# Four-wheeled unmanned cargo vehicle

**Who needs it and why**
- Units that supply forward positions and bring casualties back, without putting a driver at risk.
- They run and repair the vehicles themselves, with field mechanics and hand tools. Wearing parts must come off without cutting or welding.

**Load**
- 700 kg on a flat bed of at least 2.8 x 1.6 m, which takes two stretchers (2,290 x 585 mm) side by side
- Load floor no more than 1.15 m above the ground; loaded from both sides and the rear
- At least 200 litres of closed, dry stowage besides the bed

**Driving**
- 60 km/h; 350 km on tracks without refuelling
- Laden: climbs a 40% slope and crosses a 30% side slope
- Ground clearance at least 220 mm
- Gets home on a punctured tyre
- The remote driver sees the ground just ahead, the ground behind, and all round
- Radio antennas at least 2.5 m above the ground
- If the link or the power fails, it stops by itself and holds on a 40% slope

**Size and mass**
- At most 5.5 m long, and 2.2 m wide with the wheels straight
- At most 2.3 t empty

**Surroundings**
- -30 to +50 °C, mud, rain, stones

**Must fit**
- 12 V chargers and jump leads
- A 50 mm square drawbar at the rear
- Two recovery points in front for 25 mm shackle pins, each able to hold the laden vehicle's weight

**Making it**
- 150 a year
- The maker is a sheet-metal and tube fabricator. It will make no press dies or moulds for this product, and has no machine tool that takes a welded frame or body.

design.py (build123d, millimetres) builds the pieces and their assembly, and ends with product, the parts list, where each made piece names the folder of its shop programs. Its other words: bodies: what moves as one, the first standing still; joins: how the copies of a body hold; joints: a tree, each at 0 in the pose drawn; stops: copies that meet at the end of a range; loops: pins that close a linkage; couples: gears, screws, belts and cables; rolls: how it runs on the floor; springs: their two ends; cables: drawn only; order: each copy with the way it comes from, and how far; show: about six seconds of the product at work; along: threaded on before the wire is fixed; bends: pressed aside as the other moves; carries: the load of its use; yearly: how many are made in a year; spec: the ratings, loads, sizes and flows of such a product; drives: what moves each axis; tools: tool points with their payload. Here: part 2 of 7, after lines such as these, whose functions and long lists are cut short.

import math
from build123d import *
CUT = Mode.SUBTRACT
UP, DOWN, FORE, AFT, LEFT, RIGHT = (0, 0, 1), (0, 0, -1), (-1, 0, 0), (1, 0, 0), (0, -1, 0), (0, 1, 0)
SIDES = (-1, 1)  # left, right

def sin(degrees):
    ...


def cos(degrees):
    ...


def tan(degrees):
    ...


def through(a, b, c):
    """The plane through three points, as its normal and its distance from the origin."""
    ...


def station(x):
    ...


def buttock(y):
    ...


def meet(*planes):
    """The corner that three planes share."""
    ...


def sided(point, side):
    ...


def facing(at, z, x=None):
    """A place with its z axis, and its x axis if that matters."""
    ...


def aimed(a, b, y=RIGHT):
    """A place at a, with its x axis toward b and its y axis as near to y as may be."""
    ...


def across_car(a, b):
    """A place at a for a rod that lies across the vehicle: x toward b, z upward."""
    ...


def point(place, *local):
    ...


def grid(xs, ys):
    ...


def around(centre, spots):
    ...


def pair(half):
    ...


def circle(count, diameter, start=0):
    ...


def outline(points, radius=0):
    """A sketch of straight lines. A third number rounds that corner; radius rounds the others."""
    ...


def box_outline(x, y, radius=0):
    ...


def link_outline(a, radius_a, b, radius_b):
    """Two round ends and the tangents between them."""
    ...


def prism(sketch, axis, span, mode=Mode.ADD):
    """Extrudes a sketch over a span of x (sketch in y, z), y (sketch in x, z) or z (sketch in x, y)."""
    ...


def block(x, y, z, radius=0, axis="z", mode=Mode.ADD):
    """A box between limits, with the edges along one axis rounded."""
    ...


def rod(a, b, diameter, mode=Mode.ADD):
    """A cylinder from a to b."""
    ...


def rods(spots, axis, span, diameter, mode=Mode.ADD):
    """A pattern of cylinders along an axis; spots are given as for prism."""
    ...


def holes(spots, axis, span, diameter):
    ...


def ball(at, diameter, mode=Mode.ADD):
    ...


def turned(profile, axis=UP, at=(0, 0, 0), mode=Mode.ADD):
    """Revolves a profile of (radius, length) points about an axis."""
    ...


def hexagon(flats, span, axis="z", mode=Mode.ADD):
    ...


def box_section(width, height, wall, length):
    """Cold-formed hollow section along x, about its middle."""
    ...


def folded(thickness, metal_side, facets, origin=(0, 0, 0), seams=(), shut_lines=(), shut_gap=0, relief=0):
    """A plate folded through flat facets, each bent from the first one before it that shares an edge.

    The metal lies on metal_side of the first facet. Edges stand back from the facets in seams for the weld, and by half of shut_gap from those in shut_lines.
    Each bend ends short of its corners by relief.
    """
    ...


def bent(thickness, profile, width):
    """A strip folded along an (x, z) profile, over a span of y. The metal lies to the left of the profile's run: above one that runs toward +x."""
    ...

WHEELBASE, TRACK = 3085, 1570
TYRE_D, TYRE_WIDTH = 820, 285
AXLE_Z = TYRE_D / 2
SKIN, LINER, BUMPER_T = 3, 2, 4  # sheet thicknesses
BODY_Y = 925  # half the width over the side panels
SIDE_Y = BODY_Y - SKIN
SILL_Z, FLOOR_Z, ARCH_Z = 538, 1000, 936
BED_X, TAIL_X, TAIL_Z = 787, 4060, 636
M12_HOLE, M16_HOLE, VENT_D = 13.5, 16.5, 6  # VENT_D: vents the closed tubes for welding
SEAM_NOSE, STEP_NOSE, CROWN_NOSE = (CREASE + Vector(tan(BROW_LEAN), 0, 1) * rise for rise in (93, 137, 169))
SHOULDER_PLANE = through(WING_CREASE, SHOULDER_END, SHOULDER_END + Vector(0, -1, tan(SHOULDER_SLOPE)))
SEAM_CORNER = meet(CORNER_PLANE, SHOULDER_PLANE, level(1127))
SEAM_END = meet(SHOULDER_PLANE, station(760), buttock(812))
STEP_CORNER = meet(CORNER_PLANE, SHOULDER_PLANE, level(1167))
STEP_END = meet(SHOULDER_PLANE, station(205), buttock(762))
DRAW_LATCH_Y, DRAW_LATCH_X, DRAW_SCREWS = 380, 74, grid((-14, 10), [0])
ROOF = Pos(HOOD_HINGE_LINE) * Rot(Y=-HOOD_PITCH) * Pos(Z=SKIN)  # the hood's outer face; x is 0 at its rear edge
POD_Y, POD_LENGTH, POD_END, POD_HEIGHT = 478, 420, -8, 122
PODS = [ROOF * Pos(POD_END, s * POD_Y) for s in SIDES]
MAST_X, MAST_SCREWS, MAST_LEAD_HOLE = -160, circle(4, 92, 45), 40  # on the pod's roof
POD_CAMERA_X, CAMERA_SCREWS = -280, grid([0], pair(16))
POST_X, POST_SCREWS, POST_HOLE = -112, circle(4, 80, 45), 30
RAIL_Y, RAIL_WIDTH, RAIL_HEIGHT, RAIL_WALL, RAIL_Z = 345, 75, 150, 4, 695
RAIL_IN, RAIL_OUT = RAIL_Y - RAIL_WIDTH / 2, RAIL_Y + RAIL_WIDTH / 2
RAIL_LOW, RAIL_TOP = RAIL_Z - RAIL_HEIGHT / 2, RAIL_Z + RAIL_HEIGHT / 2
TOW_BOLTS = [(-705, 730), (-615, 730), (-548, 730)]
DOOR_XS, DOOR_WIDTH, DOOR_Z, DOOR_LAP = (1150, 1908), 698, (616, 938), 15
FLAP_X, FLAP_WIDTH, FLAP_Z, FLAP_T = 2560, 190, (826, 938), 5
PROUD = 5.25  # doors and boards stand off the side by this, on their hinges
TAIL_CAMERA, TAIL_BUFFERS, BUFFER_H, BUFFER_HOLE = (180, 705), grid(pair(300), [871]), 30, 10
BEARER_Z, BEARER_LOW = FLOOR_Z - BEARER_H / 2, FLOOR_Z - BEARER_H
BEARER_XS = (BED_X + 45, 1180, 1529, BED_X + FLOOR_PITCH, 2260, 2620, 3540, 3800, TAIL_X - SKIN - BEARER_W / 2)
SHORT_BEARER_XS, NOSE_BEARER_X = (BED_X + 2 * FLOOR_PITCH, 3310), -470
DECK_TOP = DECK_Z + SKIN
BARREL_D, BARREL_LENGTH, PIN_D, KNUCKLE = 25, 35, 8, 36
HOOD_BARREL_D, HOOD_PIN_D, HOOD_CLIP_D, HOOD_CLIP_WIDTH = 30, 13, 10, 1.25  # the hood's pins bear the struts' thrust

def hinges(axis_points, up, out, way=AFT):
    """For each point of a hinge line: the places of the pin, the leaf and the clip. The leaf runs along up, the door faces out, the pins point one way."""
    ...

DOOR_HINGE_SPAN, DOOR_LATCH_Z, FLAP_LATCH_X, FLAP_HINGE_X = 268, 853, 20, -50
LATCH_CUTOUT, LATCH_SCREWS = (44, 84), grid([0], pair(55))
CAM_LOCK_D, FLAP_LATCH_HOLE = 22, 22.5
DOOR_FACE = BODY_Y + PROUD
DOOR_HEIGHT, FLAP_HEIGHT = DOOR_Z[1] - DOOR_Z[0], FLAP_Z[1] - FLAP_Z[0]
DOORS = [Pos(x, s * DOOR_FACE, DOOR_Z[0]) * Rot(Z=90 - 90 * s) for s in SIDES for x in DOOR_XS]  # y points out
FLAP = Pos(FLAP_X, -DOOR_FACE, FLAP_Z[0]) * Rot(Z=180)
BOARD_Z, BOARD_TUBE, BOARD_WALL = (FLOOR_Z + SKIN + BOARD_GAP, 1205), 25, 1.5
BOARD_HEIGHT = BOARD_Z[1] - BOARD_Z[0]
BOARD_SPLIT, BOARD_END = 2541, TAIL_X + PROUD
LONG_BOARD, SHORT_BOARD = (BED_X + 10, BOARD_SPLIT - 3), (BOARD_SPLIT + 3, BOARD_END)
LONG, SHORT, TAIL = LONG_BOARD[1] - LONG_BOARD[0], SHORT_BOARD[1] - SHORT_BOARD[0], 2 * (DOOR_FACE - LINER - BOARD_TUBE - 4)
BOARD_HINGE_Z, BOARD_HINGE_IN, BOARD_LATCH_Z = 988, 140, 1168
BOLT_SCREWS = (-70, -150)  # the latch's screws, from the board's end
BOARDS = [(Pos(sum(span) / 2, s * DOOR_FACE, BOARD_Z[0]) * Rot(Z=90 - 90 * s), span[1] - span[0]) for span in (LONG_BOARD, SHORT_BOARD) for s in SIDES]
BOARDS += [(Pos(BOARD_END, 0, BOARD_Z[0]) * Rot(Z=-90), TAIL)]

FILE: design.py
BOARD_RAILS = [[at * Pos(0, -LINER - BOARD_TUBE / 2, z) for z in (BOARD_TUBE / 2, BOARD_HEIGHT - BOARD_TUBE / 2)] for at, _ in BOARDS]
BOARD_POSTS = [at * Pos((length - BOARD_TUBE) * (k / 3 - 0.5), -LINER - BOARD_TUBE / 2, BOARD_HEIGHT / 2) * Rot(Y=90) for at, length in BOARDS for k in range(4)]


def board_skin(length, latched_ends):
    with BuildPart() as part:
        block(pair(length / 2), (-LINER, 0), (2, BOARD_HEIGHT - 2))
        holes(grid([end * (length / 2 + x) for end in latched_ends for x in BOLT_SCREWS], [BOARD_LATCH_Z - BOARD_Z[0]]), "y", (-LINER, 0), 6.6)
    return part.part


def board_tube(length):
    with BuildPart() as part:
        box_section(BOARD_TUBE, BOARD_TUBE, BOARD_WALL, length)
    return part.part


def make_long_board_skin():
    return board_skin(LONG, [-1])


def make_short_board_skin():
    return board_skin(SHORT, [-1])


def make_tailboard_skin():
    return board_skin(TAIL, SIDES)


def make_long_board_rail():
    return board_tube(LONG)


def make_short_board_rail():
    return board_tube(SHORT)


def make_tailboard_rail():
    return board_tube(TAIL)


def make_board_post():
    return board_tube(BOARD_HEIGHT - 2 * BOARD_TUBE)


BOLT_AXIS, BOLT_D, BOLT_THROW, KEEPER_T, KEEPER_AT = 15, 12, 40, 8, 14  # the bolt's axis stands BOLT_AXIS off the board; the keeper begins KEEPER_AT past its end
# x: the way that the bolt shoots, from the board's end; z: out of the board
BOARD_BOLTS = [facing((span[0], s * DOOR_FACE, BOARD_LATCH_Z), (0, s, 0), FORE) for span in (LONG_BOARD, SHORT_BOARD) for s in SIDES]
BOARD_BOLTS += [facing((BOARD_END, s * TAIL / 2, BOARD_LATCH_Z), AFT, (0, s, 0)) for s in SIDES]


def make_bolt_housing():
    with BuildPart() as part:
        block((-190, -4), pair(18), (0, 3), 4)
        for x in ((-165, -135), (-85, -4)):
            prism(outline([(-13, 3, 0), (13, 3, 0), (13, 26), (-13, 26)], 9), "x", x)
        rods([(-45, 11)], "y", (13, 18), 10)  # lets go of the parked bolt
        holes([(0, BOLT_AXIS)], "x", (-165, 0), BOLT_D + 0.2)
        holes(grid(BOLT_SCREWS, [0]), "z", (0, 8), 6)
    return part.part


def make_spring_bolt():
    with BuildPart() as part:
        turned([(0, -165), (BOLT_D / 2, -165), (BOLT_D / 2, 28), (BOLT_D / 2 - 2, 32), (0, 32)], AFT, (0, 0, BOLT_AXIS))
        block((BOLT_THROW - 135, -85), pair(16), (6, 28), 4, "x")
    return part.part


def keeper(height):
    with BuildPart() as part:
        prism(outline([(-16, 0, 0), (16, 0, 0), (16, height + 14), (-16, height + 14)], 12), "x", (KEEPER_AT, KEEPER_AT + KEEPER_T))
        holes([(0, height)], "x", (KEEPER_AT, KEEPER_AT + KEEPER_T), BOLT_D + 4)
    return part.part


def make_board_keeper():
    return keeper(BOLT_AXIS)


def make_wing_keeper():
    return keeper(BOLT_AXIS + PROUD)


def keeper_plate(length):
    """Backs a keeper, and guards the skin from the bolt's tip."""
    start = KEEPER_AT + KEEPER_T
    with BuildPart() as part:
        prism(outline([(start, -18, 0), (start + length, -18), (start + length, 18), (start, 18, 0)], 4), "z", (0, SKIN))
    return part.part


def make_board_keeper_plate():
    return keeper_plate(90)


def make_wing_keeper_plate():
    return keeper_plate(45)


CORNER_HOOK_Z, CORNER_HOOK_W, CORNER_PLAY = 1195, 16, 1.5
CORNER_HOOKS = [facing((BOARD_END, s * DOOR_FACE, CORNER_HOOK_Z), (0, 0, s), AFT) for s in SIDES]


def make_corner_hook():
    """On the tailboard; it reaches round the side board and takes the load's thrust."""
    end, play, outer = TAIL / 2 - DOOR_FACE, CORNER_PLAY, CORNER_PLAY + CORNER_HOOK_W
    with BuildPart() as part:
        prism(outline([(0, end - 50), (0, end), (play, end), (play, play), (-20, play), (-30, play + 4), (-30, outer, 5), (CORNER_HOOK_W, outer, 8), (CORNER_HOOK_W, end - 50, 8)]), "z", pair(KEEPER_T / 2))
    return part.part


LATCH_SPINDLE, LATCH_FLANGE, LATCH_TAPPED, TONGUE_LAP, TONGUE_T = 12, 7, 6.6, 9, 4
TONGUE_R, TONGUE_RAMP, LATCH_LEVER = 17, (7, 20), 60  # the ramp's width and angle; 30 N on the lever draws the door onto its seal
TONGUE_Z = SIDE_Y - DOOR_FACE - 0.05  # the tongue's face, just behind the side panel
DOOR_LATCHES = [at * Pos(0, 0, DOOR_LATCH_Z - DOOR_Z[0]) * Rot(X=-90) * Rot(Z=180) for at in DOORS]  # y up, z out
FLAP_LATCH = FLAP * Pos(-FLAP_LATCH_X, 0, FLAP_HEIGHT / 2) * Rot(X=-90) * Rot(Z=180)


def make_latch_housing():
    with BuildPart() as part:
        block(pair(36), pair(68), (0, LATCH_FLANGE), 28)
        chamfer(part.edges().group_by(Axis.Z)[-1], 3)
        block(pair(LATCH_CUTOUT[0] / 2 - 0.3), pair(LATCH_CUTOUT[1] / 2 - 0.3), (-8, 0), 10)
        holes([(0, LATCH_SPINDLE)], "z", (-3, LATCH_FLANGE), 38)
        block(pair(16), (-38, -14), (-3, LATCH_FLANGE), 6, mode=CUT)
        holes([(0, LATCH_SPINDLE)], "z", (-8, -3), 12.1)
        holes(LATCH_SCREWS, "z", (0, LATCH_TAPPED), 4)
    return part.part


LATCH_SPINDLES = [*(at * Pos(Y=LATCH_SPINDLE) for at in DOOR_LATCHES), FLAP_LATCH]


def cam_handle(seat, grip, top):
    """grip: the span of its wing or lever, whose upper face lies at top."""
    with BuildPart() as part:
        rods([(0, 0)], "z", (TONGUE_Z, seat), 12)
        block(pair(4), pair(4), (TONGUE_Z - TONGUE_T + 0.5, TONGUE_Z))
        rods([(0, 0)], "z", (seat, top - 5), 20)
        block(pair(7), grip, (top - 6, top), 5)
        holes([(0, 0)], "z", (TONGUE_Z - TONGUE_T, TONGUE_Z + 8), 5)
    return part.part


def tongue(reach):
    span, tip = (TONGUE_Z - TONGUE_T, TONGUE_Z), reach + TONGUE_LAP - DOOR_LAP - TONGUE_R
    with BuildPart() as part:
        prism(link_outline((0, 0), 12, (0, tip), TONGUE_R), "z", span)
        land, edge = TONGUE_R - TONGUE_RAMP[0], TONGUE_R + 1
        ramp = outline([(land, TONGUE_Z), (edge, TONGUE_Z), (edge, TONGUE_Z - (edge - land) * tan(TONGUE_RAMP[1]))])
        revolve(Pos(Y=tip) * (Plane.XZ * ramp), Axis((0, tip, 0), UP), 180, mode=CUT)  # round the tip: the opening's edge rides up it over about 20 degrees of the turn
        block(pair(4.05), pair(4.05), span, mode=CUT)
    return part.part


def make_latch_handle():
    return cam_handle(-2.95, (-LATCH_LEVER, 10), LATCH_FLANGE + 7)


def make_door_tongue():
    return tongue(DOOR_Z[1] - DOOR_LATCH_Z - LATCH_SPINDLE)


def make_flap_tongue():
    return tongue(FLAP_HEIGHT / 2)


def make_cam_lock_housing():
    with BuildPart() as part:
        block(pair(26), pair(30), (0, 4), 8)
        rods([(0, 0)], "z", (-8, 0), CAM_LOCK_D)
        holes([(0, 0)], "z", (-8, 4), 12.1)
    return part.part


def make_cam_lock_nut():
    with BuildPart() as part:
        hexagon(27, (0, 2.5))
        Hole(CAM_LOCK_D / 2)
    return part.part


def make_cam_lock_handle():
    return cam_handle(4.05, pair(16), 15)


HOOK_XS, HOOK_Z, HOOK_T = (1768, 2578, 3513), 985, 6
ROPE_HOOKS = [Pos(x, s * BODY_Y, HOOK_Z) * Rot(Z=90 - 90 * s) for s in SIDES for x in HOOK_XS]
LASHING_RINGS = [Pos(x, s * 830, FLOOR_Z + SKIN) * Rot(Z=90 + 90 * s) for s in SIDES for x in BEARER_XS[1::2]]


def make_rope_hook():
    with BuildPart() as part:
        prism(outline([(0, 0), (16, 0, 8), (16, -38, 3), (9, -38, 3), (9, -16, 4), (0, -16)]), "x", pair(HOOK_T / 2))
    return part.part


def make_lashing_ring():
    with BuildPart() as part:
        prism(outline([(-16, 0, 0), (16, 0, 0), (10, 18), (-10, 18)], 6), "x", pair(18))
        with Locations((0, 28, 8)):
            Torus(30, 5)
    return part.part


FILLER_AT, FILLER_TILT, FILLER_SCREWS, SPOUT_D = Vector(FLAP_X, -838, 858), 30, grid(pair(42), [0]), 44  # the mouth looks up
FILLER = facing(FILLER_AT, (0, -cos(FILLER_TILT), sin(FILLER_TILT)), AFT)


def make_filler_bracket():
    def corner(x, y):
        return point(FILLER, x, y, 0) - FILLER_AT

    def foot(at):
        return Vector(at.X, -SIDE_Y - FILLER_AT.Y, at.Z)

    legs = [[corner(x, -40), corner(x, 40), foot(corner(x, 40)), foot(corner(x, -40))] for x in pair(86)]
    with BuildPart() as part:
        folded(LINER, RIGHT, [[*legs[0][:2], *legs[1][1::-1]], *legs])
        for (x, y), diameter in [((0, 0), SPOUT_D + 4), *((spot, 6.6) for spot in FILLER_SCREWS)]:
            rod(point(FILLER, x, y, 1) - FILLER_AT, point(FILLER, x, y, -SKIN) - FILLER_AT, diameter, CUT)
    return part.part


def hose_spigot(length):
    """The outside of a beaded spigot for the filler hose, from its root."""
    r = SPOUT_D / 2
    return [(r, 0), (r, length - 8), (r + 1, length - 6), (r, length), (r - 3, length)]


def make_filler_neck():  # drawn in one with its screw cap
    with BuildPart() as part:
        block(pair(54), pair(30), (0, 8), 20)
        turned([(0, 55), (28, 55), (30, 51), (30, 37), (24, 37), (24, 0), *((r, -z) for r, z in hose_spigot(45)), (19, 45), (0, 45)])
        block(pair(24), pair(5), (55, 67), 3)
        holes([(0, 0)], "z", (0, 8), 38)
        holes(FILLER_SCREWS, "z", (0, 8), 6)
    return part.part


# ---------------------------------------------------------------- Hood fittings
HOOD_PIN_X, HOOD_HINGE_Y, HOOD_OPEN, PACKER_T = 17, 190, 55, 5  # open, the masts stay 1 m above the bed
HOOD_PIVOT = point(ROOF, HOOD_PIN_X, 0, HOOD_BARREL_D / 2)
ROOF_FORE, ROOF_UP = point(ROOF, -1, 0, 0) - ROOF.position, point(ROOF, 0, 0, 1) - ROOF.position
HOOD_HINGES = hinges([HOOD_PIVOT + Vector(0, y, 0) for y in pair(HOOD_HINGE_Y)], ROOF_FORE, ROOF_UP, RIGHT)
LEDGE_LENGTH, LEDGE_DROP, LEDGE_BUFFERS = 1100, BUFFER_H - 1, grid([-20], pair(510))  # the latches draw the hood down onto rubber buffers
SHOULDER_UP = SHOULDER_PLANE[0] * math.copysign(1, SHOULDER_PLANE[0].Z)
HOOD_LEDGES = [facing(sided((SEAM_CORNER + SEAM_END) / 2, s), sided(SHOULDER_UP, s), sided(SHOULDER_UP.cross(SEAM_END - SEAM_CORNER), s)) for s in SIDES]  # x points outboard
BUFFERS = [at * Pos(x, y, -LEDGE_DROP) for at in HOOD_LEDGES for x, y in LEDGE_BUFFERS] + [facing((TAIL_X, y, z), AFT) for y, z in TAIL_BUFFERS]
DRAW_LENGTH, DRAW_PIN_Z, DRAW_BASE_T, DRAW_BAR_D = 92, 17, 7, 16


def make_hinge_packer():
    with BuildPart() as part:
        block((-50, -6), pair(KNUCKLE / 2 + 6), (0, PACKER_T), 3)
    return part.part


HOOD_RIB_XS, HOOD_RIB_LENGTH = (-45, -180), 640  # under the camera post


def make_hood_rib():
    return board_tube(HOOD_RIB_LENGTH)


# Two gas struts bear 420 of the hood's 490 N m when it is shut, carry it from 20 degrees on, and lock when it is fully open; 120 N shuts it
STRUT_Y, STRUT_FOOT, STRUT_HEAD = 690, Vector(593, 0, 1169), Vector(0, 0, 1190)
STRUT_LENGTH, STRUT_SPARE = (STRUT_HEAD - STRUT_FOOT).length, 8
STRUT_STROKE = round(((STRUT_HEAD - HOOD_PIVOT).rotate(Axis.Y, HOOD_OPEN) + HOOD_PIVOT - STRUT_FOOT).length - STRUT_LENGTH, 1) + 0.1
STRUT_BALL, STUD_COLLAR, STRUT_LUG_T, STRUT_PISTON = 13, 16, 6, (STRUT_LENGTH - 62, STRUT_LENGTH - 42)
STRUTS = [facing(STRUT_FOOT + Vector(0, s * STRUT_Y, 0), (0, s, 0), STRUT_HEAD - STRUT_FOOT) for s in SIDES]  # the studs point along z
STRUT_ENDS = [at * Pos(X=x) for at in STRUTS for x in (0, STRUT_LENGTH)]
STRUT_LUGS = [Pos(point(at, 0, 0, STUD_COLLAR + STRUT_LUG_T / 2)) for at in STRUT_ENDS]


def strut_socket(x):
    rods([(x, 0)], "z", (-10, 3.5), 20)
    ball((x, 0, 0), STRUT_BALL + 0.1, CUT)


def make_gas_strut_rod():
    with BuildPart() as part:
        rods([(0, 0)], "x", (7, 18), 10)
        rods([(0, 0)], "x", (18, STRUT_PISTON[0]), 14)
        rods([(0, 0)], "x", STRUT_PISTON, 24)
        strut_socket(0)
    return part.part


def make_gas_strut_tube():
    guide, floor = STRUT_PISTON[0] - STRUT_STROKE, STRUT_PISTON[1] + STRUT_SPARE
    with BuildPart() as part:
        turned([(7.05, guide - 25), (14, guide - 25), (14, floor + 8), (5, floor + 12), (5, STRUT_LENGTH - 7), (0, STRUT_LENGTH - 7), (0, floor), (12.05, floor), (12.05, guide), (7.05, guide)], AFT)
        strut_socket(STRUT_LENGTH)
    return part.part


def make_strut_stud():
    with BuildPart() as part:
        Sphere(STRUT_BALL / 2)
        rods([(0, 0)], "z", (0, STUD_COLLAR + 17), 8)
        hexagon(13, (STUD_COLLAR - 5, STUD_COLLAR))
    return part.part


def make_deck_lug():
    foot = DECK_TOP - STRUT_FOOT.Z
    with BuildPart() as part:
        prism(outline([(-45, foot, 0), (BED_X - STRUT_FOOT.X, foot, 0), (BED_X - STRUT_FOOT.X, foot + 15), (10, 16), (-16, 16)], 10), "y", pair(STRUT_LUG_T / 2))
        holes([(0, 0)], "y", pair(STRUT_LUG_T), 8.5)
    return part.part


def make_hood_lug():
    """The strut presses its stud into the floor of the slot."""
    step, arm = through(STEP_NOSE, STEP_CORNER, STEP_END), (STRUT_HEAD - HOOD_PIVOT).normalized() * 40
    top = [(x, meet(step, station(STRUT_HEAD.X + x), buttock(STRUT_Y + STUD_COLLAR + STRUT_LUG_T)).Z - STRUT_HEAD.Z, 0) for x in pair(35)]
    with BuildPart() as part:
        prism(outline([*top, (22, -12), (-14, -20)], 5), "y", pair(STRUT_LUG_T / 2))
        prism(link_outline((0, 0), 4.4, (-arm.Z, arm.X), 4.4), "y", pair(STRUT_LUG_T), CUT)
    return part.part


def make_hood_ledge():
    with BuildPart() as part:
        bent(SKIN, [(30, 0), (4, 0), (4, -LEDGE_DROP), (-36, -LEDGE_DROP)], pair(LEDGE_LENGTH / 2))
        holes(LEDGE_BUFFERS, "z", (-LEDGE_DROP - SKIN, -LEDGE_DROP), BUFFER_HOLE)
    return part.part


def make_buffer():
    r = BUFFER_HOLE / 2
    with BuildPart() as part:
        turned([(0, -9), (r - 1, -9), (r + 0.8, -SKIN), (r, -SKIN), (r, 0), (12, 0), (9, BUFFER_H, 4), (0, BUFFER_H)])
    return part.part


def make_draw_latch_anchor():
    with BuildPart() as part:
        block((-22, 18), pair(12), (0, DRAW_BASE_T), 4)
        for y in ((-12, -8.2), (8.2, 12)):
            prism(outline([(-12, DRAW_BASE_T, 0), (12, DRAW_BASE_T, 0), (8, 25), (-8, 25)], 5), "y", y)
        rods([(0, DRAW_PIN_Z)], "y", pair(12), 6)
        holes(DRAW_SCREWS, "z", (0, DRAW_BASE_T), 5)
    return part.part


def make_draw_latch_strap():  # lever, toggle and T-bolt, drawn in one as they stand past centre
    with BuildPart() as part:
        prism(link_outline((0, DRAW_PIN_Z), 8, (52, DRAW_PIN_Z + 1), 5), "y", pair(8))
        rods([(0, DRAW_PIN_Z)], "x", (50, DRAW_LENGTH), 8)
        rods([(DRAW_LENGTH, DRAW_PIN_Z)], "y", pair(12), DRAW_BAR_D)
        holes([(0, DRAW_PIN_Z)], "y", pair(8), 6.1)
    return part.part


def make_draw_latch_keeper():
    face = DRAW_LENGTH - DRAW_BAR_D / 2 - 0.4
    with BuildPart() as part:
        rods([(0, DRAW_PIN_Z)], "y", pair(12), 2 * face)
        prism(outline([(face - 18, 0), (DRAW_LENGTH, 0), (DRAW_LENGTH, 28), (face - 8, 28, 4)]), "y", pair(12), Mode.INTERSECT)
        block((0, DRAW_LENGTH), pair(4.5), (3, 30), mode=CUT)
        block((face - 18, DRAW_LENGTH + 12), pair(12), (0, 3))
    return part.part


# ---------------------------------------------------------------- Masts and camera
SEAT_T, SEAT_HOLE, MAST_BALL, MAST_D, MAST_TOP, MAST_SOCKET, COLLAR_D, COLLAR_TOP = 10, 34, 56, 22, 1500, 10, 30, 45
BALL_Z, CAP_Z = SEAT_T + math.sqrt(MAST_BALL**2 - SEAT_HOLE**2) / 2, SEAT_T + 1.5  # the cap stands clear of the seat: its screws squeeze the ball
MAST_LEANS, SLEEVE_LENGTHS, ANTENNA_STARTS = (7.5, 0), (150, 270), (1466, 1410)  # left, right
MAST_FEET = [at * Pos(MAST_X, 0, POD_HEIGHT + LINER) for at in PODS]
MASTS = [Pos(point(at, 0, 0, BALL_Z)) * Rot(Y=lean) for at, lean in zip(MAST_FEET, MAST_LEANS)]
CAP_FLANGE_D, CAP_FLANGE_T, CAP_TOP, CAP_SEAT = 110, 7, 34, 20  # CAP_SEAT: half angle of its seat


def seat_radius(z):
    return MAST_BALL / 2 / cos(CAP_SEAT) - (z + CAP_Z - BALL_Z) * tan(CAP_SEAT)


CAP_OUTSIDE = [(CAP_FLANGE_D / 2, 0), (CAP_FLANGE_D / 2, CAP_FLANGE_T), (38, CAP_FLANGE_T), (30, CAP_TOP)]
CAP_INSIDE = [(seat_radius(CAP_TOP), CAP_TOP), (seat_radius(CAP_TOP - 16), CAP_TOP - 16), (seat_radius(CAP_TOP - 16), 0)]


def make_mast_seat():
    with BuildPart() as part:
        block(pair(58), pair(58), (0, SEAT_T), 10)
        holes([(0, 0)], "z", (0, SEAT_T), SEAT_HOLE)
        holes(MAST_SCREWS, "z", (0, SEAT_T), 8)
    return part.part


def make_mast_cap():
    with BuildPart() as part:
        turned(CAP_OUTSIDE + CAP_INSIDE)
        holes(MAST_SCREWS, "z", (0, CAP_FLANGE_T), 9)
    return part.part


BALL_BORE, BALL_FOOT, MAST_BORE, MAST_WALL = 14, -26, MAST_D + 0.1, 2
# The stub antenna's lead leaves the left mast below the panel antenna; on the right mast the rod antenna covers the same hole
STUB_EXIT_Z, STUB_EXIT_D, STUB_EXIT_Y, STUB_LEAD_Y = ANTENNA_STARTS[1] + 15, 10, (MAST_D - MAST_WALL) / 2, 4.8
STUB_HOLDER, STUB_WAY, STUB_SEAT = MASTS[0] * Pos(Z=STUB_EXIT_Z), (0, 1, 1), (0, STUB_EXIT_Y + 7, 7)


def make_mast_ball():
    with BuildPart() as part:
        Sphere(MAST_BALL / 2)
        rods([(0, 0)], "z", (0, COLLAR_TOP), COLLAR_D)
        split(bisect_by=Plane.XY.offset(BALL_FOOT))
        holes([(0, 0)], "z", (MAST_SOCKET, COLLAR_TOP), MAST_BORE)
        holes([(0, 0)], "z", (BALL_FOOT, MAST_SOCKET), BALL_BORE)
    return part.part


def make_mast_tube():
    with BuildPart() as part:
        turned([(MAST_D / 2 - MAST_WALL, MAST_SOCKET), (MAST_D / 2, MAST_SOCKET), (MAST_D / 2, MAST_TOP), (MAST_D / 2 - MAST_WALL, MAST_TOP)])
        rod((0, 0, STUB_EXIT_Z), (0, MAST_D, STUB_EXIT_Z), STUB_EXIT_D, CUT)
    return part.part


def mast_sleeve(length):
    with BuildPart() as part:
        turned([(MAST_D / 2 + 0.2, 0), (21, 0), (16, length - 6), (13.5, length), (MAST_D / 2 + 0.2, length)])
    return part.part


def make_short_mast_sleeve():
    return mast_sleeve(SLEEVE_LENGTHS[0])


def make_long_mast_sleeve():
    return mast_sleeve(SLEEVE_LENGTHS[1])


def make_panel_antenna():
    with BuildPart() as part:
        block(pair(44), pair(25), (0, 207), 10)
        fillet(part.edges().group_by(Axis.Z)[-1], 5)
        holes([(0, 0)], "z", (0, MAST_TOP - ANTENNA_STARTS[0]), MAST_D + 0.1)
    return part.part


ROD_ANTENNA_D, ROD_ANTENNA_H, GNSS_H, GNSS_LEAD_X = 56, 150, 20, 4.8


def make_rod_antenna():
    with BuildPart() as part:
        turned([(0, 0), (ROD_ANTENNA_D / 2, 0, 3), (ROD_ANTENNA_D / 2, ROD_ANTENNA_H), (0, ROD_ANTENNA_H)])
        holes([(0, 0)], "z", (0, MAST_TOP - ANTENNA_STARTS[1]), MAST_D + 0.1)
        holes([(GNSS_LEAD_X, 0)], "z", (0, ROD_ANTENNA_H), 4)
    return part.part


def make_gnss_antenna():  # the cap of the upright mast
    with BuildPart() as part:
        turned([(0, 0), (ROD_ANTENNA_D / 2, 0), (ROD_ANTENNA_D / 2, GNSS_H, 5), (0, GNSS_H)])
    return part.part


POST_D, POST_WALL, POST_FLANGE_T, POST_TOP_Z = 55, 3, 8, 1704
POST_FLANGE = ROOF * Pos(POST_X, 0, 0)
POST_FOOT = point(POST_FLANGE, 0, 0, POST_FLANGE_T)
POST_LENGTH = POST_TOP_Z - POST_FOOT.Z
PAN = Pos(POST_FOOT.X, 0, POST_TOP_Z)
PAN_SCREWS, HEAD_SCREWS, HEAD_Z, PAN_BORE = [Rot(Z=a) * facing((POST_D / 2, 0, -20), AFT) for a in (0, 120, 240)], circle(4, 26, 45), 8, 10
HEAD_HEIGHT, HEAD_WALL, HEAD_CAMERA_X, LID_SCREWS = 56, 3, -42, grid((-8, 60), pair(27))
HEAD = PAN * Pos(Z=HEAD_Z)
CAMERA_HEIGHT, HEAD_BOSS = 36, HEAD_WALL + 1


def make_post_flange():
    with BuildPart() as part:
        Cylinder(50, POST_FLANGE_T, align=(Align.CENTER, Align.CENTER, Align.MIN))
        holes([(0, 0)], "z", (0, POST_FLANGE_T), POST_HOLE)
        holes(POST_SCREWS, "z", (0, POST_FLANGE_T), 6)
    return part.part

def make_camera_post():
    with BuildPart() as part:
        turned([(POST_D / 2 - POST_WALL, -POST_LENGTH - 10), (POST_D / 2, -POST_LENGTH - 10), (POST_D / 2, 0), (POST_D / 2 - POST_WALL, 0)])
        split(bisect_by=Plane((0, 0, -POST_LENGTH), z_dir=ROOF_UP))
        for at in PAN_SCREWS:
            rod(point(at, 0, 0, 1), point(at, 0, 0, -POST_WALL - 1), 4.5, CUT)
    return part.part


def make_pan_servo():
    seat = POST_D / 2 - POST_WALL - 0.3
    with BuildPart() as part:
        turned([(PAN_BORE / 2, -70), (seat, -70), (seat, 0), (POST_D / 2, 0), (POST_D / 2, 3), (12, 3), (12, -10), (16, -10), (16, -16), (PAN_BORE / 2, -16)])
        for at in PAN_SCREWS:
            rod(point(at, 0, 0, 0), point(at, 0, 0, -12), 4, CUT)
    return part.part


def make_pan_output():
    with BuildPart() as part:
        turned([(PAN_BORE / 2, -15.95), (15.95, -15.95), (15.95, -10.05), (11.95, -10.05), (11.95, 3.05), (22, 3.05), (22, HEAD_Z), (PAN_BORE / 2, HEAD_Z)])
        holes(HEAD_SCREWS, "z", (3, HEAD_Z), 3)
    return part.part


def head_plan(inset, z):
    flare = 7 * z / HEAD_HEIGHT
    return Pos(Z=z) * box_outline((-69 - flare + inset, 66 + flare - inset), pair(29 + flare - inset), 6 - inset)


def make_camera_head():
    with BuildPart() as part:
        loft([head_plan(0, 0), head_plan(0, HEAD_HEIGHT)])
        loft([head_plan(HEAD_WALL, HEAD_WALL), head_plan(HEAD_WALL, HEAD_HEIGHT)], mode=CUT)
        for x, y in LID_SCREWS:
            block((x - 5, x + 5), sorted((y * 0.8, y * 1.2)), (HEAD_HEIGHT - 14, HEAD_HEIGHT))
        holes(LID_SCREWS, "z", (HEAD_HEIGHT - 12, HEAD_HEIGHT), 2.3)
        rods([(0, 0)], "z", (0, HEAD_BOSS), 34)
        holes(HEAD_SCREWS, "z", (0, HEAD_BOSS), 3.4)
        holes([(0, 0)], "z", (0, HEAD_BOSS), PAN_BORE)
        holes(around((HEAD_CAMERA_X, 0), CAMERA_SCREWS), "z", (0, HEAD_WALL), 4.5)
        holes([(0, HEAD_WALL + CAMERA_HEIGHT / 2)], "x", (-80, -60), 26)
    return part.part


def make_camera_lid():
    with BuildPart() as part:
        extrude(Pos(Z=-HEAD_HEIGHT) * head_plan(-1, HEAD_HEIGHT), LINER, dir=UP)
        holes(LID_SCREWS, "z", (0, LINER), 3.2)
    return part.part


def make_camera():  # looks along -x
    with BuildPart() as part:
        block(pair(20), pair(22), (0, CAMERA_HEIGHT), 3, "x")
        turned([(0, 20), (12, 20), (12, 23), (9, 23), (8, 22), (0, 22.5)], FORE, (0, 0, CAMERA_HEIGHT / 2))
        rods([(0, CAMERA_HEIGHT - 8)], "x", (20, 24), 10)
        holes(CAMERA_SCREWS, "z", (0, 8), 4)
    return part.part


def make_stub_holder():
    """A ring on the mast, with a socket that slants up and inboard."""
    span, root, tip = (-20, 28), (0, STUB_EXIT_Y - 5, -5), (0, STUB_EXIT_Y + 18, 18)
    with BuildPart() as part:
        rods([(0, 0)], "z", span, 30)
        rod(root, tip, 16)
        holes([(0, 0)], "z", span, MAST_D + 0.4)
        rod(root, STUB_SEAT, 5, CUT)
        rod(STUB_SEAT, tip, 8.2, CUT)
    return part.part


def make_stub_antenna():
    with BuildPart() as part:
        turned([(0, 0), (4, 0), (4, 24), (2, 28), (2, 92), (0, 93)])
    return part.part


# ---------------------------------------------------------------- Wheels (z points out of the vehicle, from the tyre's middle)
BEAD_R, FLANGE_R, RIM_HALF, BARREL_R = 215.9, 232, 108, 204  # ETRTO 17 x 8.5 J
HUB_FACE, WHEEL_SEAT, HUB_PILOT = 5, 27, 106  # HUB_FACE: where the wheel bears on the hub; WHEEL_SEAT: where its nuts bear
WHEEL_STUDS = circle(6, 139.7)  # M12 x 1.5
SPOKES, TREAD_BLOCKS, TREAD_DEPTH = 10, 40, 10


def make_tyre():
    half, crown = TYRE_WIDTH / 2, TYRE_D / 2
    outside = [(BEAD_R, RIM_HALF - 16), (BEAD_R, RIM_HALF), (FLANGE_R + 2, RIM_HALF), (FLANGE_R + 10, half - 16, 12), (320, half + 3, 160), (crown, half - 12, 32)]
    grooves = [p for z in (70, 24) for p in ((crown, z + 5), (crown - TREAD_DEPTH, z + 4), (crown - TREAD_DEPTH, z - 4), (crown, z - 5))]
    inside = [(crown - 24, half - 24, 30), (320, half - 9, 120), (FLANGE_R + 14, RIM_HALF - 4)]
    far = [(p[0], -p[1], *p[2:]) for p in (*inside, *outside, *grooves)]
    with BuildPart() as part:
        turned([*inside, *outside, *grooves, *far[::-1]])
        for s in SIDES:
            with PolarLocations(crown, TREAD_BLOCKS, s * 90 / TREAD_BLOCKS):
                with Locations((0, 0, s * 110)):
                    Box(2 * TREAD_DEPTH, 13, 80, mode=CUT)  # between the shoulder blocks
                with Locations((-25, 0, s * (half - 1))):
                    Box(60, 13, 24, rotation=(0, s * 10, 0), mode=CUT)  # and on down the sidewall
        with PolarLocations(crown, TREAD_BLOCKS):
            Box(2 * TREAD_DEPTH - 4, 9, 150, rotation=(25, 0, 0), mode=CUT)
    return part.part


def make_rim():
    lip = RIM_HALF + 10
    with BuildPart() as part:
        turned([(BARREL_R, -lip + 6), (BARREL_R + 8, -lip), (FLANGE_R, -lip), (FLANGE_R, -RIM_HALF), (BEAD_R, -RIM_HALF), (BEAD_R, -70), (BARREL_R + 6, -60), (BARREL_R + 6, 60), (BEAD_R, 70), (BEAD_R, RIM_HALF),
                (FLANGE_R, RIM_HALF), (FLANGE_R, lip), (FLANGE_R - 16, lip), (FLANGE_R - 20, lip - 10), (190, lip - 12), (190, lip - 26), (BARREL_R, 60)])
        turned([(HUB_PILOT / 2, HUB_FACE), (92, HUB_FACE), (98, 56), (86, 66), (HUB_PILOT / 2, 62)])
        spoke = Plane.XZ * outline([(84, 22), (150, 56, 60), (205, 76), (205, lip - 14), (150, 94, 80), (84, 60)])
        flute = Plane.XZ * outline([(108, 66), (150, 86), (184, 94), (184, lip), (108, lip)])
        extrude([Rot(Z=k * 360 / SPOKES) * spoke for k in range(SPOKES)], 15, both=True)
        extrude([Rot(Z=k * 360 / SPOKES) * flute for k in range(SPOKES)], 6, both=True, mode=CUT)
        rods(circle(SPOKES, 412), "z", (lip - 14, lip - 3), 14)  # the studs round the lip
        holes(WHEEL_STUDS, "z", (WHEEL_SEAT, 90), 31)
        holes(WHEEL_STUDS, "z", (HUB_FACE, WHEEL_SEAT), 14)
        turned([(48, 58), (54, 58), (52, 88), (44, 98), (34, 98), (32, 94), (0, 94), (0, 90), (48, 86)])  # centre cap
    return part.part


def make_wheel_nut():
    with BuildPart() as part:
        hexagon(19, (0, 14))
        turned([(0, 0), (13.5, 0), (13.5, 2), (9, 4.5), (0, 4.5)])
        Hole(6)
    return part.part


def make_run_flat_ring():
    seat = BARREL_R + 6
    with BuildPart() as part:
        turned([(seat, -45), (seat + 15, -45), (seat + 20, -15), (290, -15), (295, -40), (310, -40), (310, 40), (295, 40), (290, 15), (seat + 20, 15), (seat + 15, 45), (seat, 45)])
    return part.part


RAIL_X = (-740, 4030)
RAIL_MIDDLE = sum(RAIL_X) / 2
CROSS_W, CROSS_H, CROSS_Z = 100, 50, 655
CROSS_TOP, CROSS_LOW = CROSS_Z + CROSS_H / 2, CROSS_Z - CROSS_H / 2
TANK_XS, TRAY_XS, FRONT_CROSS_X = (1740, 2120), (3560, 3980), -560
CROSS_XS = (FRONT_CROSS_X, *TANK_XS, *TRAY_XS)
SLEEVE_D, SLEEVE_WALL, STEERING_BOLTS = 20, 3, [(-405, 732), (-345, 732), (-375, 658)]
TOW_SLEEVE_D, TOW_SLEEVE_WALL = 25, 4
CRUSH_SLEEVES = [facing((x, -RAIL_Y, z), RIGHT) for x, z in STEERING_BOLTS]
TOW_SLEEVES = [facing((x, s * RAIL_Y, z), RIGHT) for s in SIDES for x, z in TOW_BOLTS]


def rail(*sleeves):
    with BuildPart() as part:
        box_section(RAIL_WIDTH, RAIL_HEIGHT, RAIL_WALL, RAIL_X[1] - RAIL_X[0])
        for spots, diameter in sleeves:
            holes([(x - RAIL_MIDDLE, z - RAIL_Z) for x, z in spots], "y", pair(RAIL_WIDTH), diameter)
    return part.part


def make_left_rail():
    return rail((TOW_BOLTS, TOW_SLEEVE_D), (STEERING_BOLTS, SLEEVE_D))


def make_right_rail():
    return rail((TOW_BOLTS, TOW_SLEEVE_D))


def rail_sleeve(diameter, wall):
    with BuildPart() as part:
        Cylinder(diameter / 2, RAIL_WIDTH)
        Hole(diameter / 2 - wall)
    return part.part


def make_crush_sleeve():
    return rail_sleeve(SLEEVE_D, SLEEVE_WALL)


def make_tow_sleeve():
    return rail_sleeve(TOW_SLEEVE_D, TOW_SLEEVE_WALL)


def cross_tube(length):
    with BuildPart() as part:
        box_section(CROSS_W, CROSS_H, RAIL_WALL, length)
        holes([(0, 0)], "z", (-CROSS_H, 0), VENT_D)
    return part.part


def make_crossmember():
    return cross_tube(2 * RAIL_IN)


HITCH, HITCH_LENGTH = 60, 150  # takes a 50 mm square drawbar


def make_hitch_receiver():
    with BuildPart() as part:
        box_section(HITCH, HITCH, RAIL_WALL, HITCH_LENGTH)
        holes([(HITCH_LENGTH / 2 - 50, 0)], "y", pair(HITCH), M16_HOLE)
    return part.part


PAD, PAD_T = 44, 12
SKID_XS, SKID_SCREWS, SKID_LOW, SKID_T = (1330, 1880), grid(pair(200), pair(RAIL_Y + 5)), 380, 4
STRAP_Y, EXHAUST_Y, SILENCER_EAR_Y, FRONT_SKID_Y, BUMP_Y = 275, -232, -130, 220, 530
AXLE_XS, DROP_LINK_X, BAR_ARM, BAR_BOLT_X = (0, WHEELBASE), -46, 320, 36  # the anti-roll bars lie over the rails, ahead of the axles
BAR_XS = [x + DROP_LINK_X - BAR_ARM for x in AXLE_XS]
PADS = [Pos(x + dx, y, RAIL_LOW) * Rot(X=180) for x in SKID_XS for dx, y in SKID_SCREWS]  # z points off the frame
PADS += [Pos(FRONT_CROSS_X, y, CROSS_LOW) * Rot(X=180) for y in pair(FRONT_SKID_Y)]
PADS += [Pos(x, EXHAUST_Y, CROSS_LOW) * Rot(X=180) for x in TANK_XS]
PADS += [Pos(x, y, CROSS_TOP) for x in TANK_XS for y in pair(STRAP_Y)]
PADS += [Pos(x, y, RAIL_LOW) * Rot(X=180) for x in AXLE_XS for y in pair(BUMP_Y)]
PADS += [Pos(x + dx, y, RAIL_TOP) for y in pair(RAIL_Y) for x in BAR_XS for dx in pair(BAR_BOLT_X)]
PADS += [Pos(x, SILENCER_EAR_Y, CROSS_LOW) * Rot(X=180) for x in TRAY_XS]
SKID_PADS, FRONT_SKID_PADS, SHIELD_PADS, STRAP_PADS, BUMP_PADS, BAR_PADS, SILENCER_PADS = PADS[:8], PADS[8:10], PADS[10:12], PADS[12:16], PADS[16:20], PADS[20:28], PADS[28:]
OUTRIGGER_W, OUTRIGGER_LENGTH, OUTRIGGER_BEVEL = 50, 110, 45  # OUTRIGGER_LENGTH: at half height
OUTRIGGERS = [Pos(x, s * RAIL_OUT, RAIL_Z) * Rot(Z=90 * s) for x in AXLE_XS for s in SIDES]


def make_stop_outrigger():
    """Carries a bump stop outboard of the damper, so that it ends the travel of one wheel too."""
    with BuildPart() as part:
        box_section(OUTRIGGER_W, RAIL_HEIGHT, RAIL_WALL, 2 * (OUTRIGGER_LENGTH + RAIL_HEIGHT))
        split(bisect_by=Plane.YZ)
        split(bisect_by=Plane((OUTRIGGER_LENGTH, 0, 0), z_dir=(-1, 0, -tan(OUTRIGGER_BEVEL))))
    return part.part


def make_tapped_pad():
    with BuildPart() as part:
        block(pair(PAD / 2), pair(PAD / 2), (0, PAD_T), 5)
        holes([(0, 0)], "z", (0, PAD_T), 10)
    return part.part


def make_belly_skid():
    top, wall = RAIL_LOW - PAD_T - SKID_T - SKID_LOW, RAIL_IN + 10
    profile = [(-wall - 65, top), (-wall, top), (-wall + 12, 0), (wall - 12, 0), (wall, top), (wall + 65, top)]
    with BuildPart() as part:
        bent(SKID_T, profile, pair(250))
        holes([(y, x) for x, y in SKID_SCREWS], "z", (top, top + SKID_T), 11)
    return part.part


FRONT_SKID, FRONT_SKID_PROFILE = Pos(FRONT_CROSS_X, 0, CROSS_LOW - PAD_T), [(-40, -SKID_T), (40, -SKID_T), (130, -160), (260, -190)]


def make_front_skid():
    with BuildPart() as part:
        bent(SKID_T, FRONT_SKID_PROFILE, pair(RAIL_Y + 15))
        holes(grid([0], pair(FRONT_SKID_Y)), "z", (-SKID_T, 0), 11)
    return part.part


def make_skid_cheek():
    """Stands on the front skid and bears under the rail."""
    runs = [(Vector(a), Vector(b) - Vector(a)) for a, b in zip(FRONT_SKID_PROFILE[1:], FRONT_SKID_PROFILE[2:])]
    foot = [tuple(a + run * share + Vector(-run.Y, run.X).normalized() * SKID_T)[:2] for a, run in runs for share in (0.1, 0.92)]
    top = RAIL_LOW - FRONT_SKID.position.Z
    with BuildPart() as part:
        prism(outline([*foot, (215, top, 8), (60, top)]), "y", pair(SKID_T / 2))
    return part.part


# Rubber mounts on angle brackets carry the body, the engine and the radiator
ANGLE_W, ANGLE_H, ANGLE_T, ANGLE_LENGTH, MOUNT_OUT, MOUNT_H, MOUNT_HOLE, REBOUND_H = 100, 75, 12, 80, 57.5, 30, 22, 15
BODY_MOUNT_XS, BODY_MOUNT_Z = (NOSE_BEARER_X, BEARER_XS[1], BEARER_XS[5], BEARER_XS[7]), 760
RADIATOR_X, ENGINE_MOUNT_XS, INNER_MOUNT_Z = -662, (300, 1135), 700
BODY_MOUNTS = [Pos(x, s * (RAIL_OUT + MOUNT_OUT), BODY_MOUNT_Z) * Rot(Z=90 - 90 * s) for x in BODY_MOUNT_XS for s in SIDES]  # y points off the rail
INNER_MOUNTS = [Pos(x, s * (RAIL_IN - MOUNT_OUT), INNER_MOUNT_Z) * Rot(Z=90 + 90 * s) for x in (*ENGINE_MOUNT_XS, RADIATOR_X) for s in SIDES]
MOUNT_Y, MOUNT_TOP = RAIL_IN - MOUNT_OUT, INNER_MOUNT_Z + MOUNT_H
FOOT_W, FOOT_H, FOOT_WALL, FOOT_LENGTH = 80, BEARER_LOW - BODY_MOUNT_Z - MOUNT_H, 5, 60


def make_mount_bracket():
    with BuildPart() as part:
        prism(outline([(0, 0), (ANGLE_W, 0), (ANGLE_W, ANGLE_T), (ANGLE_T, ANGLE_T), (ANGLE_T, ANGLE_H), (0, ANGLE_H)]), "x", pair(ANGLE_LENGTH / 2))
        holes([(0, MOUNT_OUT)], "z", (0, ANGLE_T), MOUNT_HOLE)
    return part.part


def make_rubber_mount():
    with BuildPart() as part:
        turned([(6.5, 0), (30, 0), (30, 4), (26, MOUNT_H / 2, 20), (30, MOUNT_H - 4), (30, MOUNT_H), (6.5, MOUNT_H)])
    return part.part


def make_rebound_cushion():
    """Its steel sleeve meets that of the mount, so that the bolt clamps no metal to the bracket."""
    with BuildPart() as part:
        turned([(6.5, 0), (MOUNT_HOLE / 2, 0), (MOUNT_HOLE / 2, -ANGLE_T), (25, -ANGLE_T), (25, -ANGLE_T - REBOUND_H), (6.5, -ANGLE_T - REBOUND_H)])
    return part.part


def make_body_foot():
    with BuildPart() as part:
        box_section(FOOT_W, FOOT_H, FOOT_WALL, FOOT_LENGTH)
        holes([(0, 0)], "z", (-FOOT_H, 0), M12_HOLE)
    return part.part


def make_foot_web():
    """Shuts the front of a body foot, which would rack without it."""
    with BuildPart() as part:
        block((-FOOT_WALL, 0), pair(FOOT_W / 2 - 2), pair(FOOT_H / 2 - 2), 2 * FOOT_WALL - 2, "x")
    return part.part


# ---------------------------------------------------------------- Suspension: three links and a Panhard rod in front, a wishbone and two links behind; coil-over dampers and anti-roll bars
LINK, LINK_D, LINK_WALL, TRAVEL, ROLL = 750, 40, 4, 100, 11  # ROLL: from ride height to a bump stop's end
EYE_R, EYE_BORE, EYE_WIDTH, EYE_NOSE, CLEVIS_T, APEX_T = 35, 45, 52, 28, 8, 12
FORK_PLAY, LINK_BALL, LINK_SLEEVE_D = 1, 36, 28  # FORK_PLAY: a fork is wider than its sleeve by this, until its bolt draws the cheeks in
LOWER_Z, UPPER_Z, UPPER_BACK = 380, 545, 100  # the hangers' holes; the upper one lies further from the axle
FRONT_HANGER_X, REAR_HANGER_X = 845, WHEELBASE - LINK + UPPER_BACK
HANGER_PLATES = [Pos(x, s * y, LOWER_Z) * Rot(Z=turn) for x, turn in ((FRONT_HANGER_X, 0), (REAR_HANGER_X, 180)) for s in SIDES for y in (RAIL_IN - CLEVIS_T / 2, RAIL_OUT + CLEVIS_T / 2)]


def reach(pivot, z, way):
    """The far eye of a link that hangs from pivot and ends at height z."""
    return Vector(pivot.X + way * math.sqrt(LINK**2 - (z - pivot.Z) ** 2), pivot.Y, z)


WISHBONE_PIVOT = Vector(REAR_HANGER_X - UPPER_BACK, 0, UPPER_Z)
APEX = reach(WISHBONE_PIVOT, UPPER_Z, 1)
WISHBONE = aimed(WISHBONE_PIVOT, APEX)
# the lower links, front left to rear right, and the upper front one
LINK_PIVOTS = [Vector(x, s * RAIL_Y, LOWER_Z) for x in (FRONT_HANGER_X, REAR_HANGER_X) for s in SIDES] + [Vector(FRONT_HANGER_X + UPPER_BACK, RAIL_Y, UPPER_Z)]
LINK_ENDS = [reach(pivot, z, way) for pivot, z, way in zip(LINK_PIVOTS, (300, 300, 312, 312, 480), (-1, -1, 1, 1, -1))]
LINKS = [aimed(pivot, end) for pivot, end in zip(LINK_PIVOTS, LINK_ENDS)]
# The Panhard rod lies parallel to the drag link and level with it: the wheels steer less than 0.05 degrees for each degree of roll
PANHARD_PIVOT, PANHARD_BALL = Vector(-190, -RAIL_Y, 570), Vector(-80, 520, 500)
PANHARD, PANHARD_ROD = across_car(PANHARD_PIVOT, PANHARD_BALL), (PANHARD_BALL - PANHARD_PIVOT).length
FAR_EYE = Pos(LINK, 0, 0) * Rot(Y=180)
EYES = [WISHBONE * eye for eye in (Pos(Y=-RAIL_Y), Pos(Y=RAIL_Y), FAR_EYE)] + [at * eye for at in LINKS for eye in (Pos(), FAR_EYE)] + [PANHARD]
LEG_RUN, LEG_APEX_Y = LINK - 2 * EYE_NOSE - APEX_T, 28
LEG_ANGLE, LEG_LENGTH = math.degrees(math.atan2(RAIL_Y - LEG_APEX_Y, LEG_RUN)), math.hypot(RAIL_Y - LEG_APEX_Y, LEG_RUN)
WISHBONE_LEGS = [WISHBONE * Rot(X=turn) * Pos(EYE_NOSE, -RAIL_Y, 0) * Rot(Z=LEG_ANGLE) for turn in (0, 180)]


def make_panhard_plate():
    """Two of them fork the rod's eye, and reach up the rail's inner face."""
    inner, low = RAIL_WIDTH / 2, RAIL_LOW - PANHARD_PIVOT.Z
    with BuildPart() as part:
        prism(outline([(-inner, low), (-26, -26, 20), (30, -26, 20), (inner + 36, low, 20), (inner + 10, low + 100), (inner, low + 100), (inner, low)]), "x", pair(CLEVIS_T / 2))
        holes([(0, 0)], "x", pair(CLEVIS_T), M16_HOLE)
    return part.part


def make_hanger_plate():
    rise, top = UPPER_Z - LOWER_Z, RAIL_Z + 5 - LOWER_Z
    with BuildPart() as part:
        prism(outline([(-42, -38), (162, -38), (162, 120), (225, top - 85), (225, top), (UPPER_BACK - 48, top), (UPPER_BACK - 48, rise - 55), (-42, 35)], 12), "y", pair(CLEVIS_T / 2))
        holes([(0, 0), (UPPER_BACK, rise)], "y", pair(CLEVIS_T), M16_HOLE)
    return part.part


HANGER_WEBS = [Pos(x, s * RAIL_Y, LOWER_Z) * Rot(Z=turn) * Pos(X=152) for x, turn in ((FRONT_HANGER_X, 0), (REAR_HANGER_X, 180)) for s in SIDES]


def make_hanger_web():
    """Boxes a pair of hanger plates against side load."""
    with BuildPart() as part:
        block((0, CLEVIS_T), pair(RAIL_WIDTH / 2), (-30, RAIL_LOW - LOWER_Z))
    return part.part


HANGER_TIES = [Pos(FRONT_HANGER_X + 107, 0, LOWER_Z - 8) * Rot(Z=90), Pos(REAR_HANGER_X - 165, 0, CROSS_Z) * Rot(Z=90)]


def make_hanger_tie():
    return cross_tube(2 * (RAIL_IN - CLEVIS_T))


def make_link_eye():
    """The bush lies along z; the flat that takes the tube faces +x."""
    with BuildPart() as part:
        Cylinder(EYE_R, EYE_WIDTH)
        Hole(EYE_BORE / 2)
        chamfer(part.edges().filter_by(GeomType.CIRCLE).filter_by(lambda e: e.radius < EYE_R - 1), 1)
        split(bisect_by=Plane.YZ.offset(EYE_NOSE), keep=Keep.BOTTOM)
    return part.part


def make_link_bush():
    """The ground race of a spherical joint. Its press fit bears 40 kN along the bolt at the least; the side load is 12 kN at the most."""
    half, r = EYE_WIDTH / 2, EYE_BORE / 2 + 0.04
    with BuildPart() as part:
        turned([(0, -8), (16, -8), (r - 2, -half), (r - 0.5, -half), (r, 1 - half), (r, half - 1), (r - 0.5, half), (r - 2, half), (16, 8), (0, 8)])
        ball((0, 0, 0), LINK_BALL + 0.06, CUT)
    return part.part


def make_link_ball():
    """With its spacers, whose chamfers lead it into the fork."""
    end, r = (RAIL_WIDTH - FORK_PLAY) / 2, LINK_SLEEVE_D / 2
    half = [(11.5, end - 8), (r, end - 4), (r, end - 1), (r - 1, end), (0, end)]
    with BuildPart() as part:
        Sphere(LINK_BALL / 2)
        turned([*half, *((x, -z) for x, z in half[::-1])])
        holes([(0, 0)], "z", pair(end), 16.2)
    return part.part


def link_tube(start, end):
    turned([(LINK_D / 2 - LINK_WALL, start), (LINK_D / 2, start), (LINK_D / 2, end), (LINK_D / 2 - LINK_WALL, end)], AFT)
    rod(((start + end) / 2, 0, 0), ((start + end) / 2, 0, -LINK_D), VENT_D, CUT)


def make_link_tube():
    with BuildPart() as part:
        link_tube(EYE_NOSE, LINK - EYE_NOSE)
    return part.part


def make_wishbone_leg():
    with BuildPart() as part:
        link_tube(-LINK_D, LEG_LENGTH + LINK_D)
        for x, way in ((0, 1), (LEG_LENGTH, -1)):
            split(bisect_by=Plane((x, 0, 0), z_dir=(way * cos(LEG_ANGLE), -way * sin(LEG_ANGLE), 0)))
    return part.part


def make_apex_plate():
    with BuildPart() as part:
        block((-APEX_T, 0), pair(60), pair(LINK_D / 2 + 4), 8, "x")
    return part.part


DAMPER_XS = (85, 100)  # behind the front axle, where the tyres swing in at lock, and behind the rear one
DAMPER_Y, DAMPER_LOW, DAMPER_TOP, DAMPER_EYE = 460, 350, 885, 50  # DAMPER_EYE: the width of its bushes
DAMPER_FORK = DAMPER_EYE + FORK_PLAY
DAMPERS = [Pos(x + behind, s * DAMPER_Y, DAMPER_LOW) for x, behind in zip(AXLE_XS, DAMPER_XS) for s in SIDES]
DAMPER_LENGTH, PERCH, SPRING_LENGTH, PERCH_D, PERCH_GUIDE_R = DAMPER_TOP - DAMPER_LOW, 100, 385, 97, 34
# Each axle's springs hold the ride height at about half payload, and still press on their seats at full droop
SPRING_WIRE, SPRING_COILS, FREE_LENGTH = 14.5, 16, 495
FRONT_SPRING_D, REAR_SPRING_D = 99, 102  # outside; 47 and 42 N/mm, 5.1 and 4.6 kN at ride height
COIL_SPRINGS = [at * Pos(Z=PERCH) for at in DAMPERS]
TOWER_PLATES = [at * Pos(x, 0, DAMPER_LENGTH) * Rot(Z=90 - 90 * s) for at, s in zip(DAMPERS, SIDES * 2) for x in pair(DAMPER_FORK / 2 + CLEVIS_T / 2)]
DAMPER_BUSHES = [at * facing((0, 0, z), AFT) for at in DAMPERS for z in (0, DAMPER_LENGTH)]
PISTON_Z, DAMPER_STROKE = 195, (-112, 105)  # the bump stop ends the travel 12 short of the tube's floor; a cushion in the damper ends the droop
BUMP_PAD_Z, BUMP_D, BUMP_SQUEEZE = 55, 70, 40  # the stop takes the last of the travel, and bears 25 kN at its end
BUMP_HEIGHT = RAIL_LOW - PAD_T - AXLE_Z - BUMP_PAD_Z - TRAVEL + BUMP_SQUEEZE


def make_tower_plate():
    inner, outer, top = 325 - DAMPER_Y, RAIL_OUT - DAMPER_Y, RAIL_TOP - DAMPER_TOP
    with BuildPart() as part:
        prism(outline([(inner, top), (outer, top), (outer, top - 40), (outer + 9, top - 40), (outer + 9, -26, 14), (28, -26, 22), (28, 30, 22), (inner + 30, 42, 20), (inner, 0, 20)]), "x", pair(CLEVIS_T / 2))
        holes([(0, 0)], "x", pair(CLEVIS_T), 12.5)
    return part.part


def make_damper_tube():
    top = PISTON_Z + 20 + DAMPER_STROKE[1]
    with BuildPart() as part:
        rods([(0, 0)], "x", pair(15), 46)
        turned([(0, 18), (12, 18), (12, 28), (28, 36), (28, PERCH - 14), (PERCH_D / 2, PERCH - 6), (PERCH_D / 2, PERCH), (PERCH_GUIDE_R, PERCH), (PERCH_GUIDE_R - 1, PERCH + 10),
                (28, PERCH + 10), (28, top + 16), (9.05, top + 16), (9.05, top), (23, top), (23, PISTON_Z + DAMPER_STROKE[0]), (0, PISTON_Z + DAMPER_STROKE[0])])
        holes([(0, 0)], "x", pair(15), 34)
    return part.part


def make_damper_rod():
    collar = PERCH + SPRING_LENGTH + 6
    with BuildPart() as part:
        rods([(0, DAMPER_LENGTH)], "x", pair(15), 46)
        turned([(0, PISTON_Z), (22.95, PISTON_Z), (22.95, PISTON_Z + 20), (9, PISTON_Z + 20), (9, collar), (20, collar), (20, collar + 8), (12, collar + 12), (12, DAMPER_LENGTH - 18), (0, DAMPER_LENGTH - 18)])
        holes([(0, DAMPER_LENGTH)], "x", pair(15), 34)
    return part.part


def make_spring_seat():
    """Slides on under the rod's collar while the spring is held down."""
    with BuildPart() as part:
        turned([(0, -6), (PERCH_GUIDE_R - 1, -6), (PERCH_GUIDE_R, 0), (PERCH_D / 2, 0), (PERCH_D / 2, 5), (28, 10), (20.1, 10), (20.1, 6), (0, 6)])
        block((-9.2, PERCH_D), pair(9.2), (-6, 10), 9, mode=CUT)
    return part.part


def make_damper_bush():
    end = DAMPER_EYE / 2
    with BuildPart() as part:
        turned([(6.1, -end), (10, -end), (11, 1 - end), (11, -18), (17, -15), (17, 15), (11, 18), (11, end - 1), (10, end), (6.1, end)])
    return part.part


def coil_spring(diameter):
    r = diameter / 2
    with BuildPart() as part:
        turned([(r - SPRING_WIRE, 0), (r, 0), (r, SPRING_LENGTH), (r - SPRING_WIRE, SPRING_LENGTH)])
    return part.part


def make_coil_spring():  # the front one
    return coil_spring(FRONT_SPRING_D)


def make_rear_coil_spring():
    return coil_spring(REAR_SPRING_D)


def make_bump_stop():
    r = BUMP_D / 2
    with BuildPart() as part:
        turned([(0, -10), (5, -10), (5, 0), (r, 0), (r, 12), (r - 9, BUMP_HEIGHT, 12), (0, BUMP_HEIGHT)])
    return part.part


# Each anti-roll bar gives 9 kN m a radian, and is slim enough to spring back from a fully crossed axle
BAR_D, BAR_HUB_R, BAR_RISE, BAR_ARM_T, BAR_BEARING_W, BAR_FOOT_T = 19, 20, 23, 14, 30, 8
BAR_Z, DROP_LINK_Y, DROP_LINK_LOW, DROP_BALL, DROP_STUD_RISE, DROP_STUD_TIP = RAIL_TOP + PAD_T + BAR_RISE, 448, 495, 24, 20, 22
BAR_ARM_Y = (DROP_LINK_Y - DROP_STUD_RISE - BAR_ARM_T, DROP_LINK_Y - DROP_STUD_RISE)
BARS, DROP_LINK = [Pos(x, 0, BAR_Z) for x in BAR_XS], BAR_Z - DROP_LINK_LOW
DROP_LINKS = [facing((x + DROP_LINK_X, s * DROP_LINK_Y, BAR_Z), (0, s, 0), DOWN) for x in AXLE_XS for s in SIDES]  # the studs point to -z
DROP_STUDS = [at * Pos(X=x) for at in DROP_LINKS for x in (0, DROP_LINK)]


def bar_arm(side):
    span = sorted(side * y for y in BAR_ARM_Y)
    prism(link_outline((0, 0), BAR_HUB_R, (BAR_ARM, 0), 17), "y", span)
    holes([(BAR_ARM, 0)], "y", span, M16_HOLE)


def make_anti_roll_bar():  # with its left arm
    collar = RAIL_Y - BAR_BEARING_W / 2 - 0.2
    with BuildPart() as part:
        rods([(0, 0)], "y", pair(BAR_ARM_Y[1]), BAR_D)
        for s in SIDES:
            rods([(0, 0)], "y", (s * collar, s * (collar - 8)), BAR_D + 10)
        bar_arm(-1)
    return part.part


def make_anti_roll_bar_arm():  # the right one, on the bar's spline
    with BuildPart() as part:
        bar_arm(1)
        holes([(0, 0)], "y", BAR_ARM_Y, BAR_D + 0.04)
    return part.part
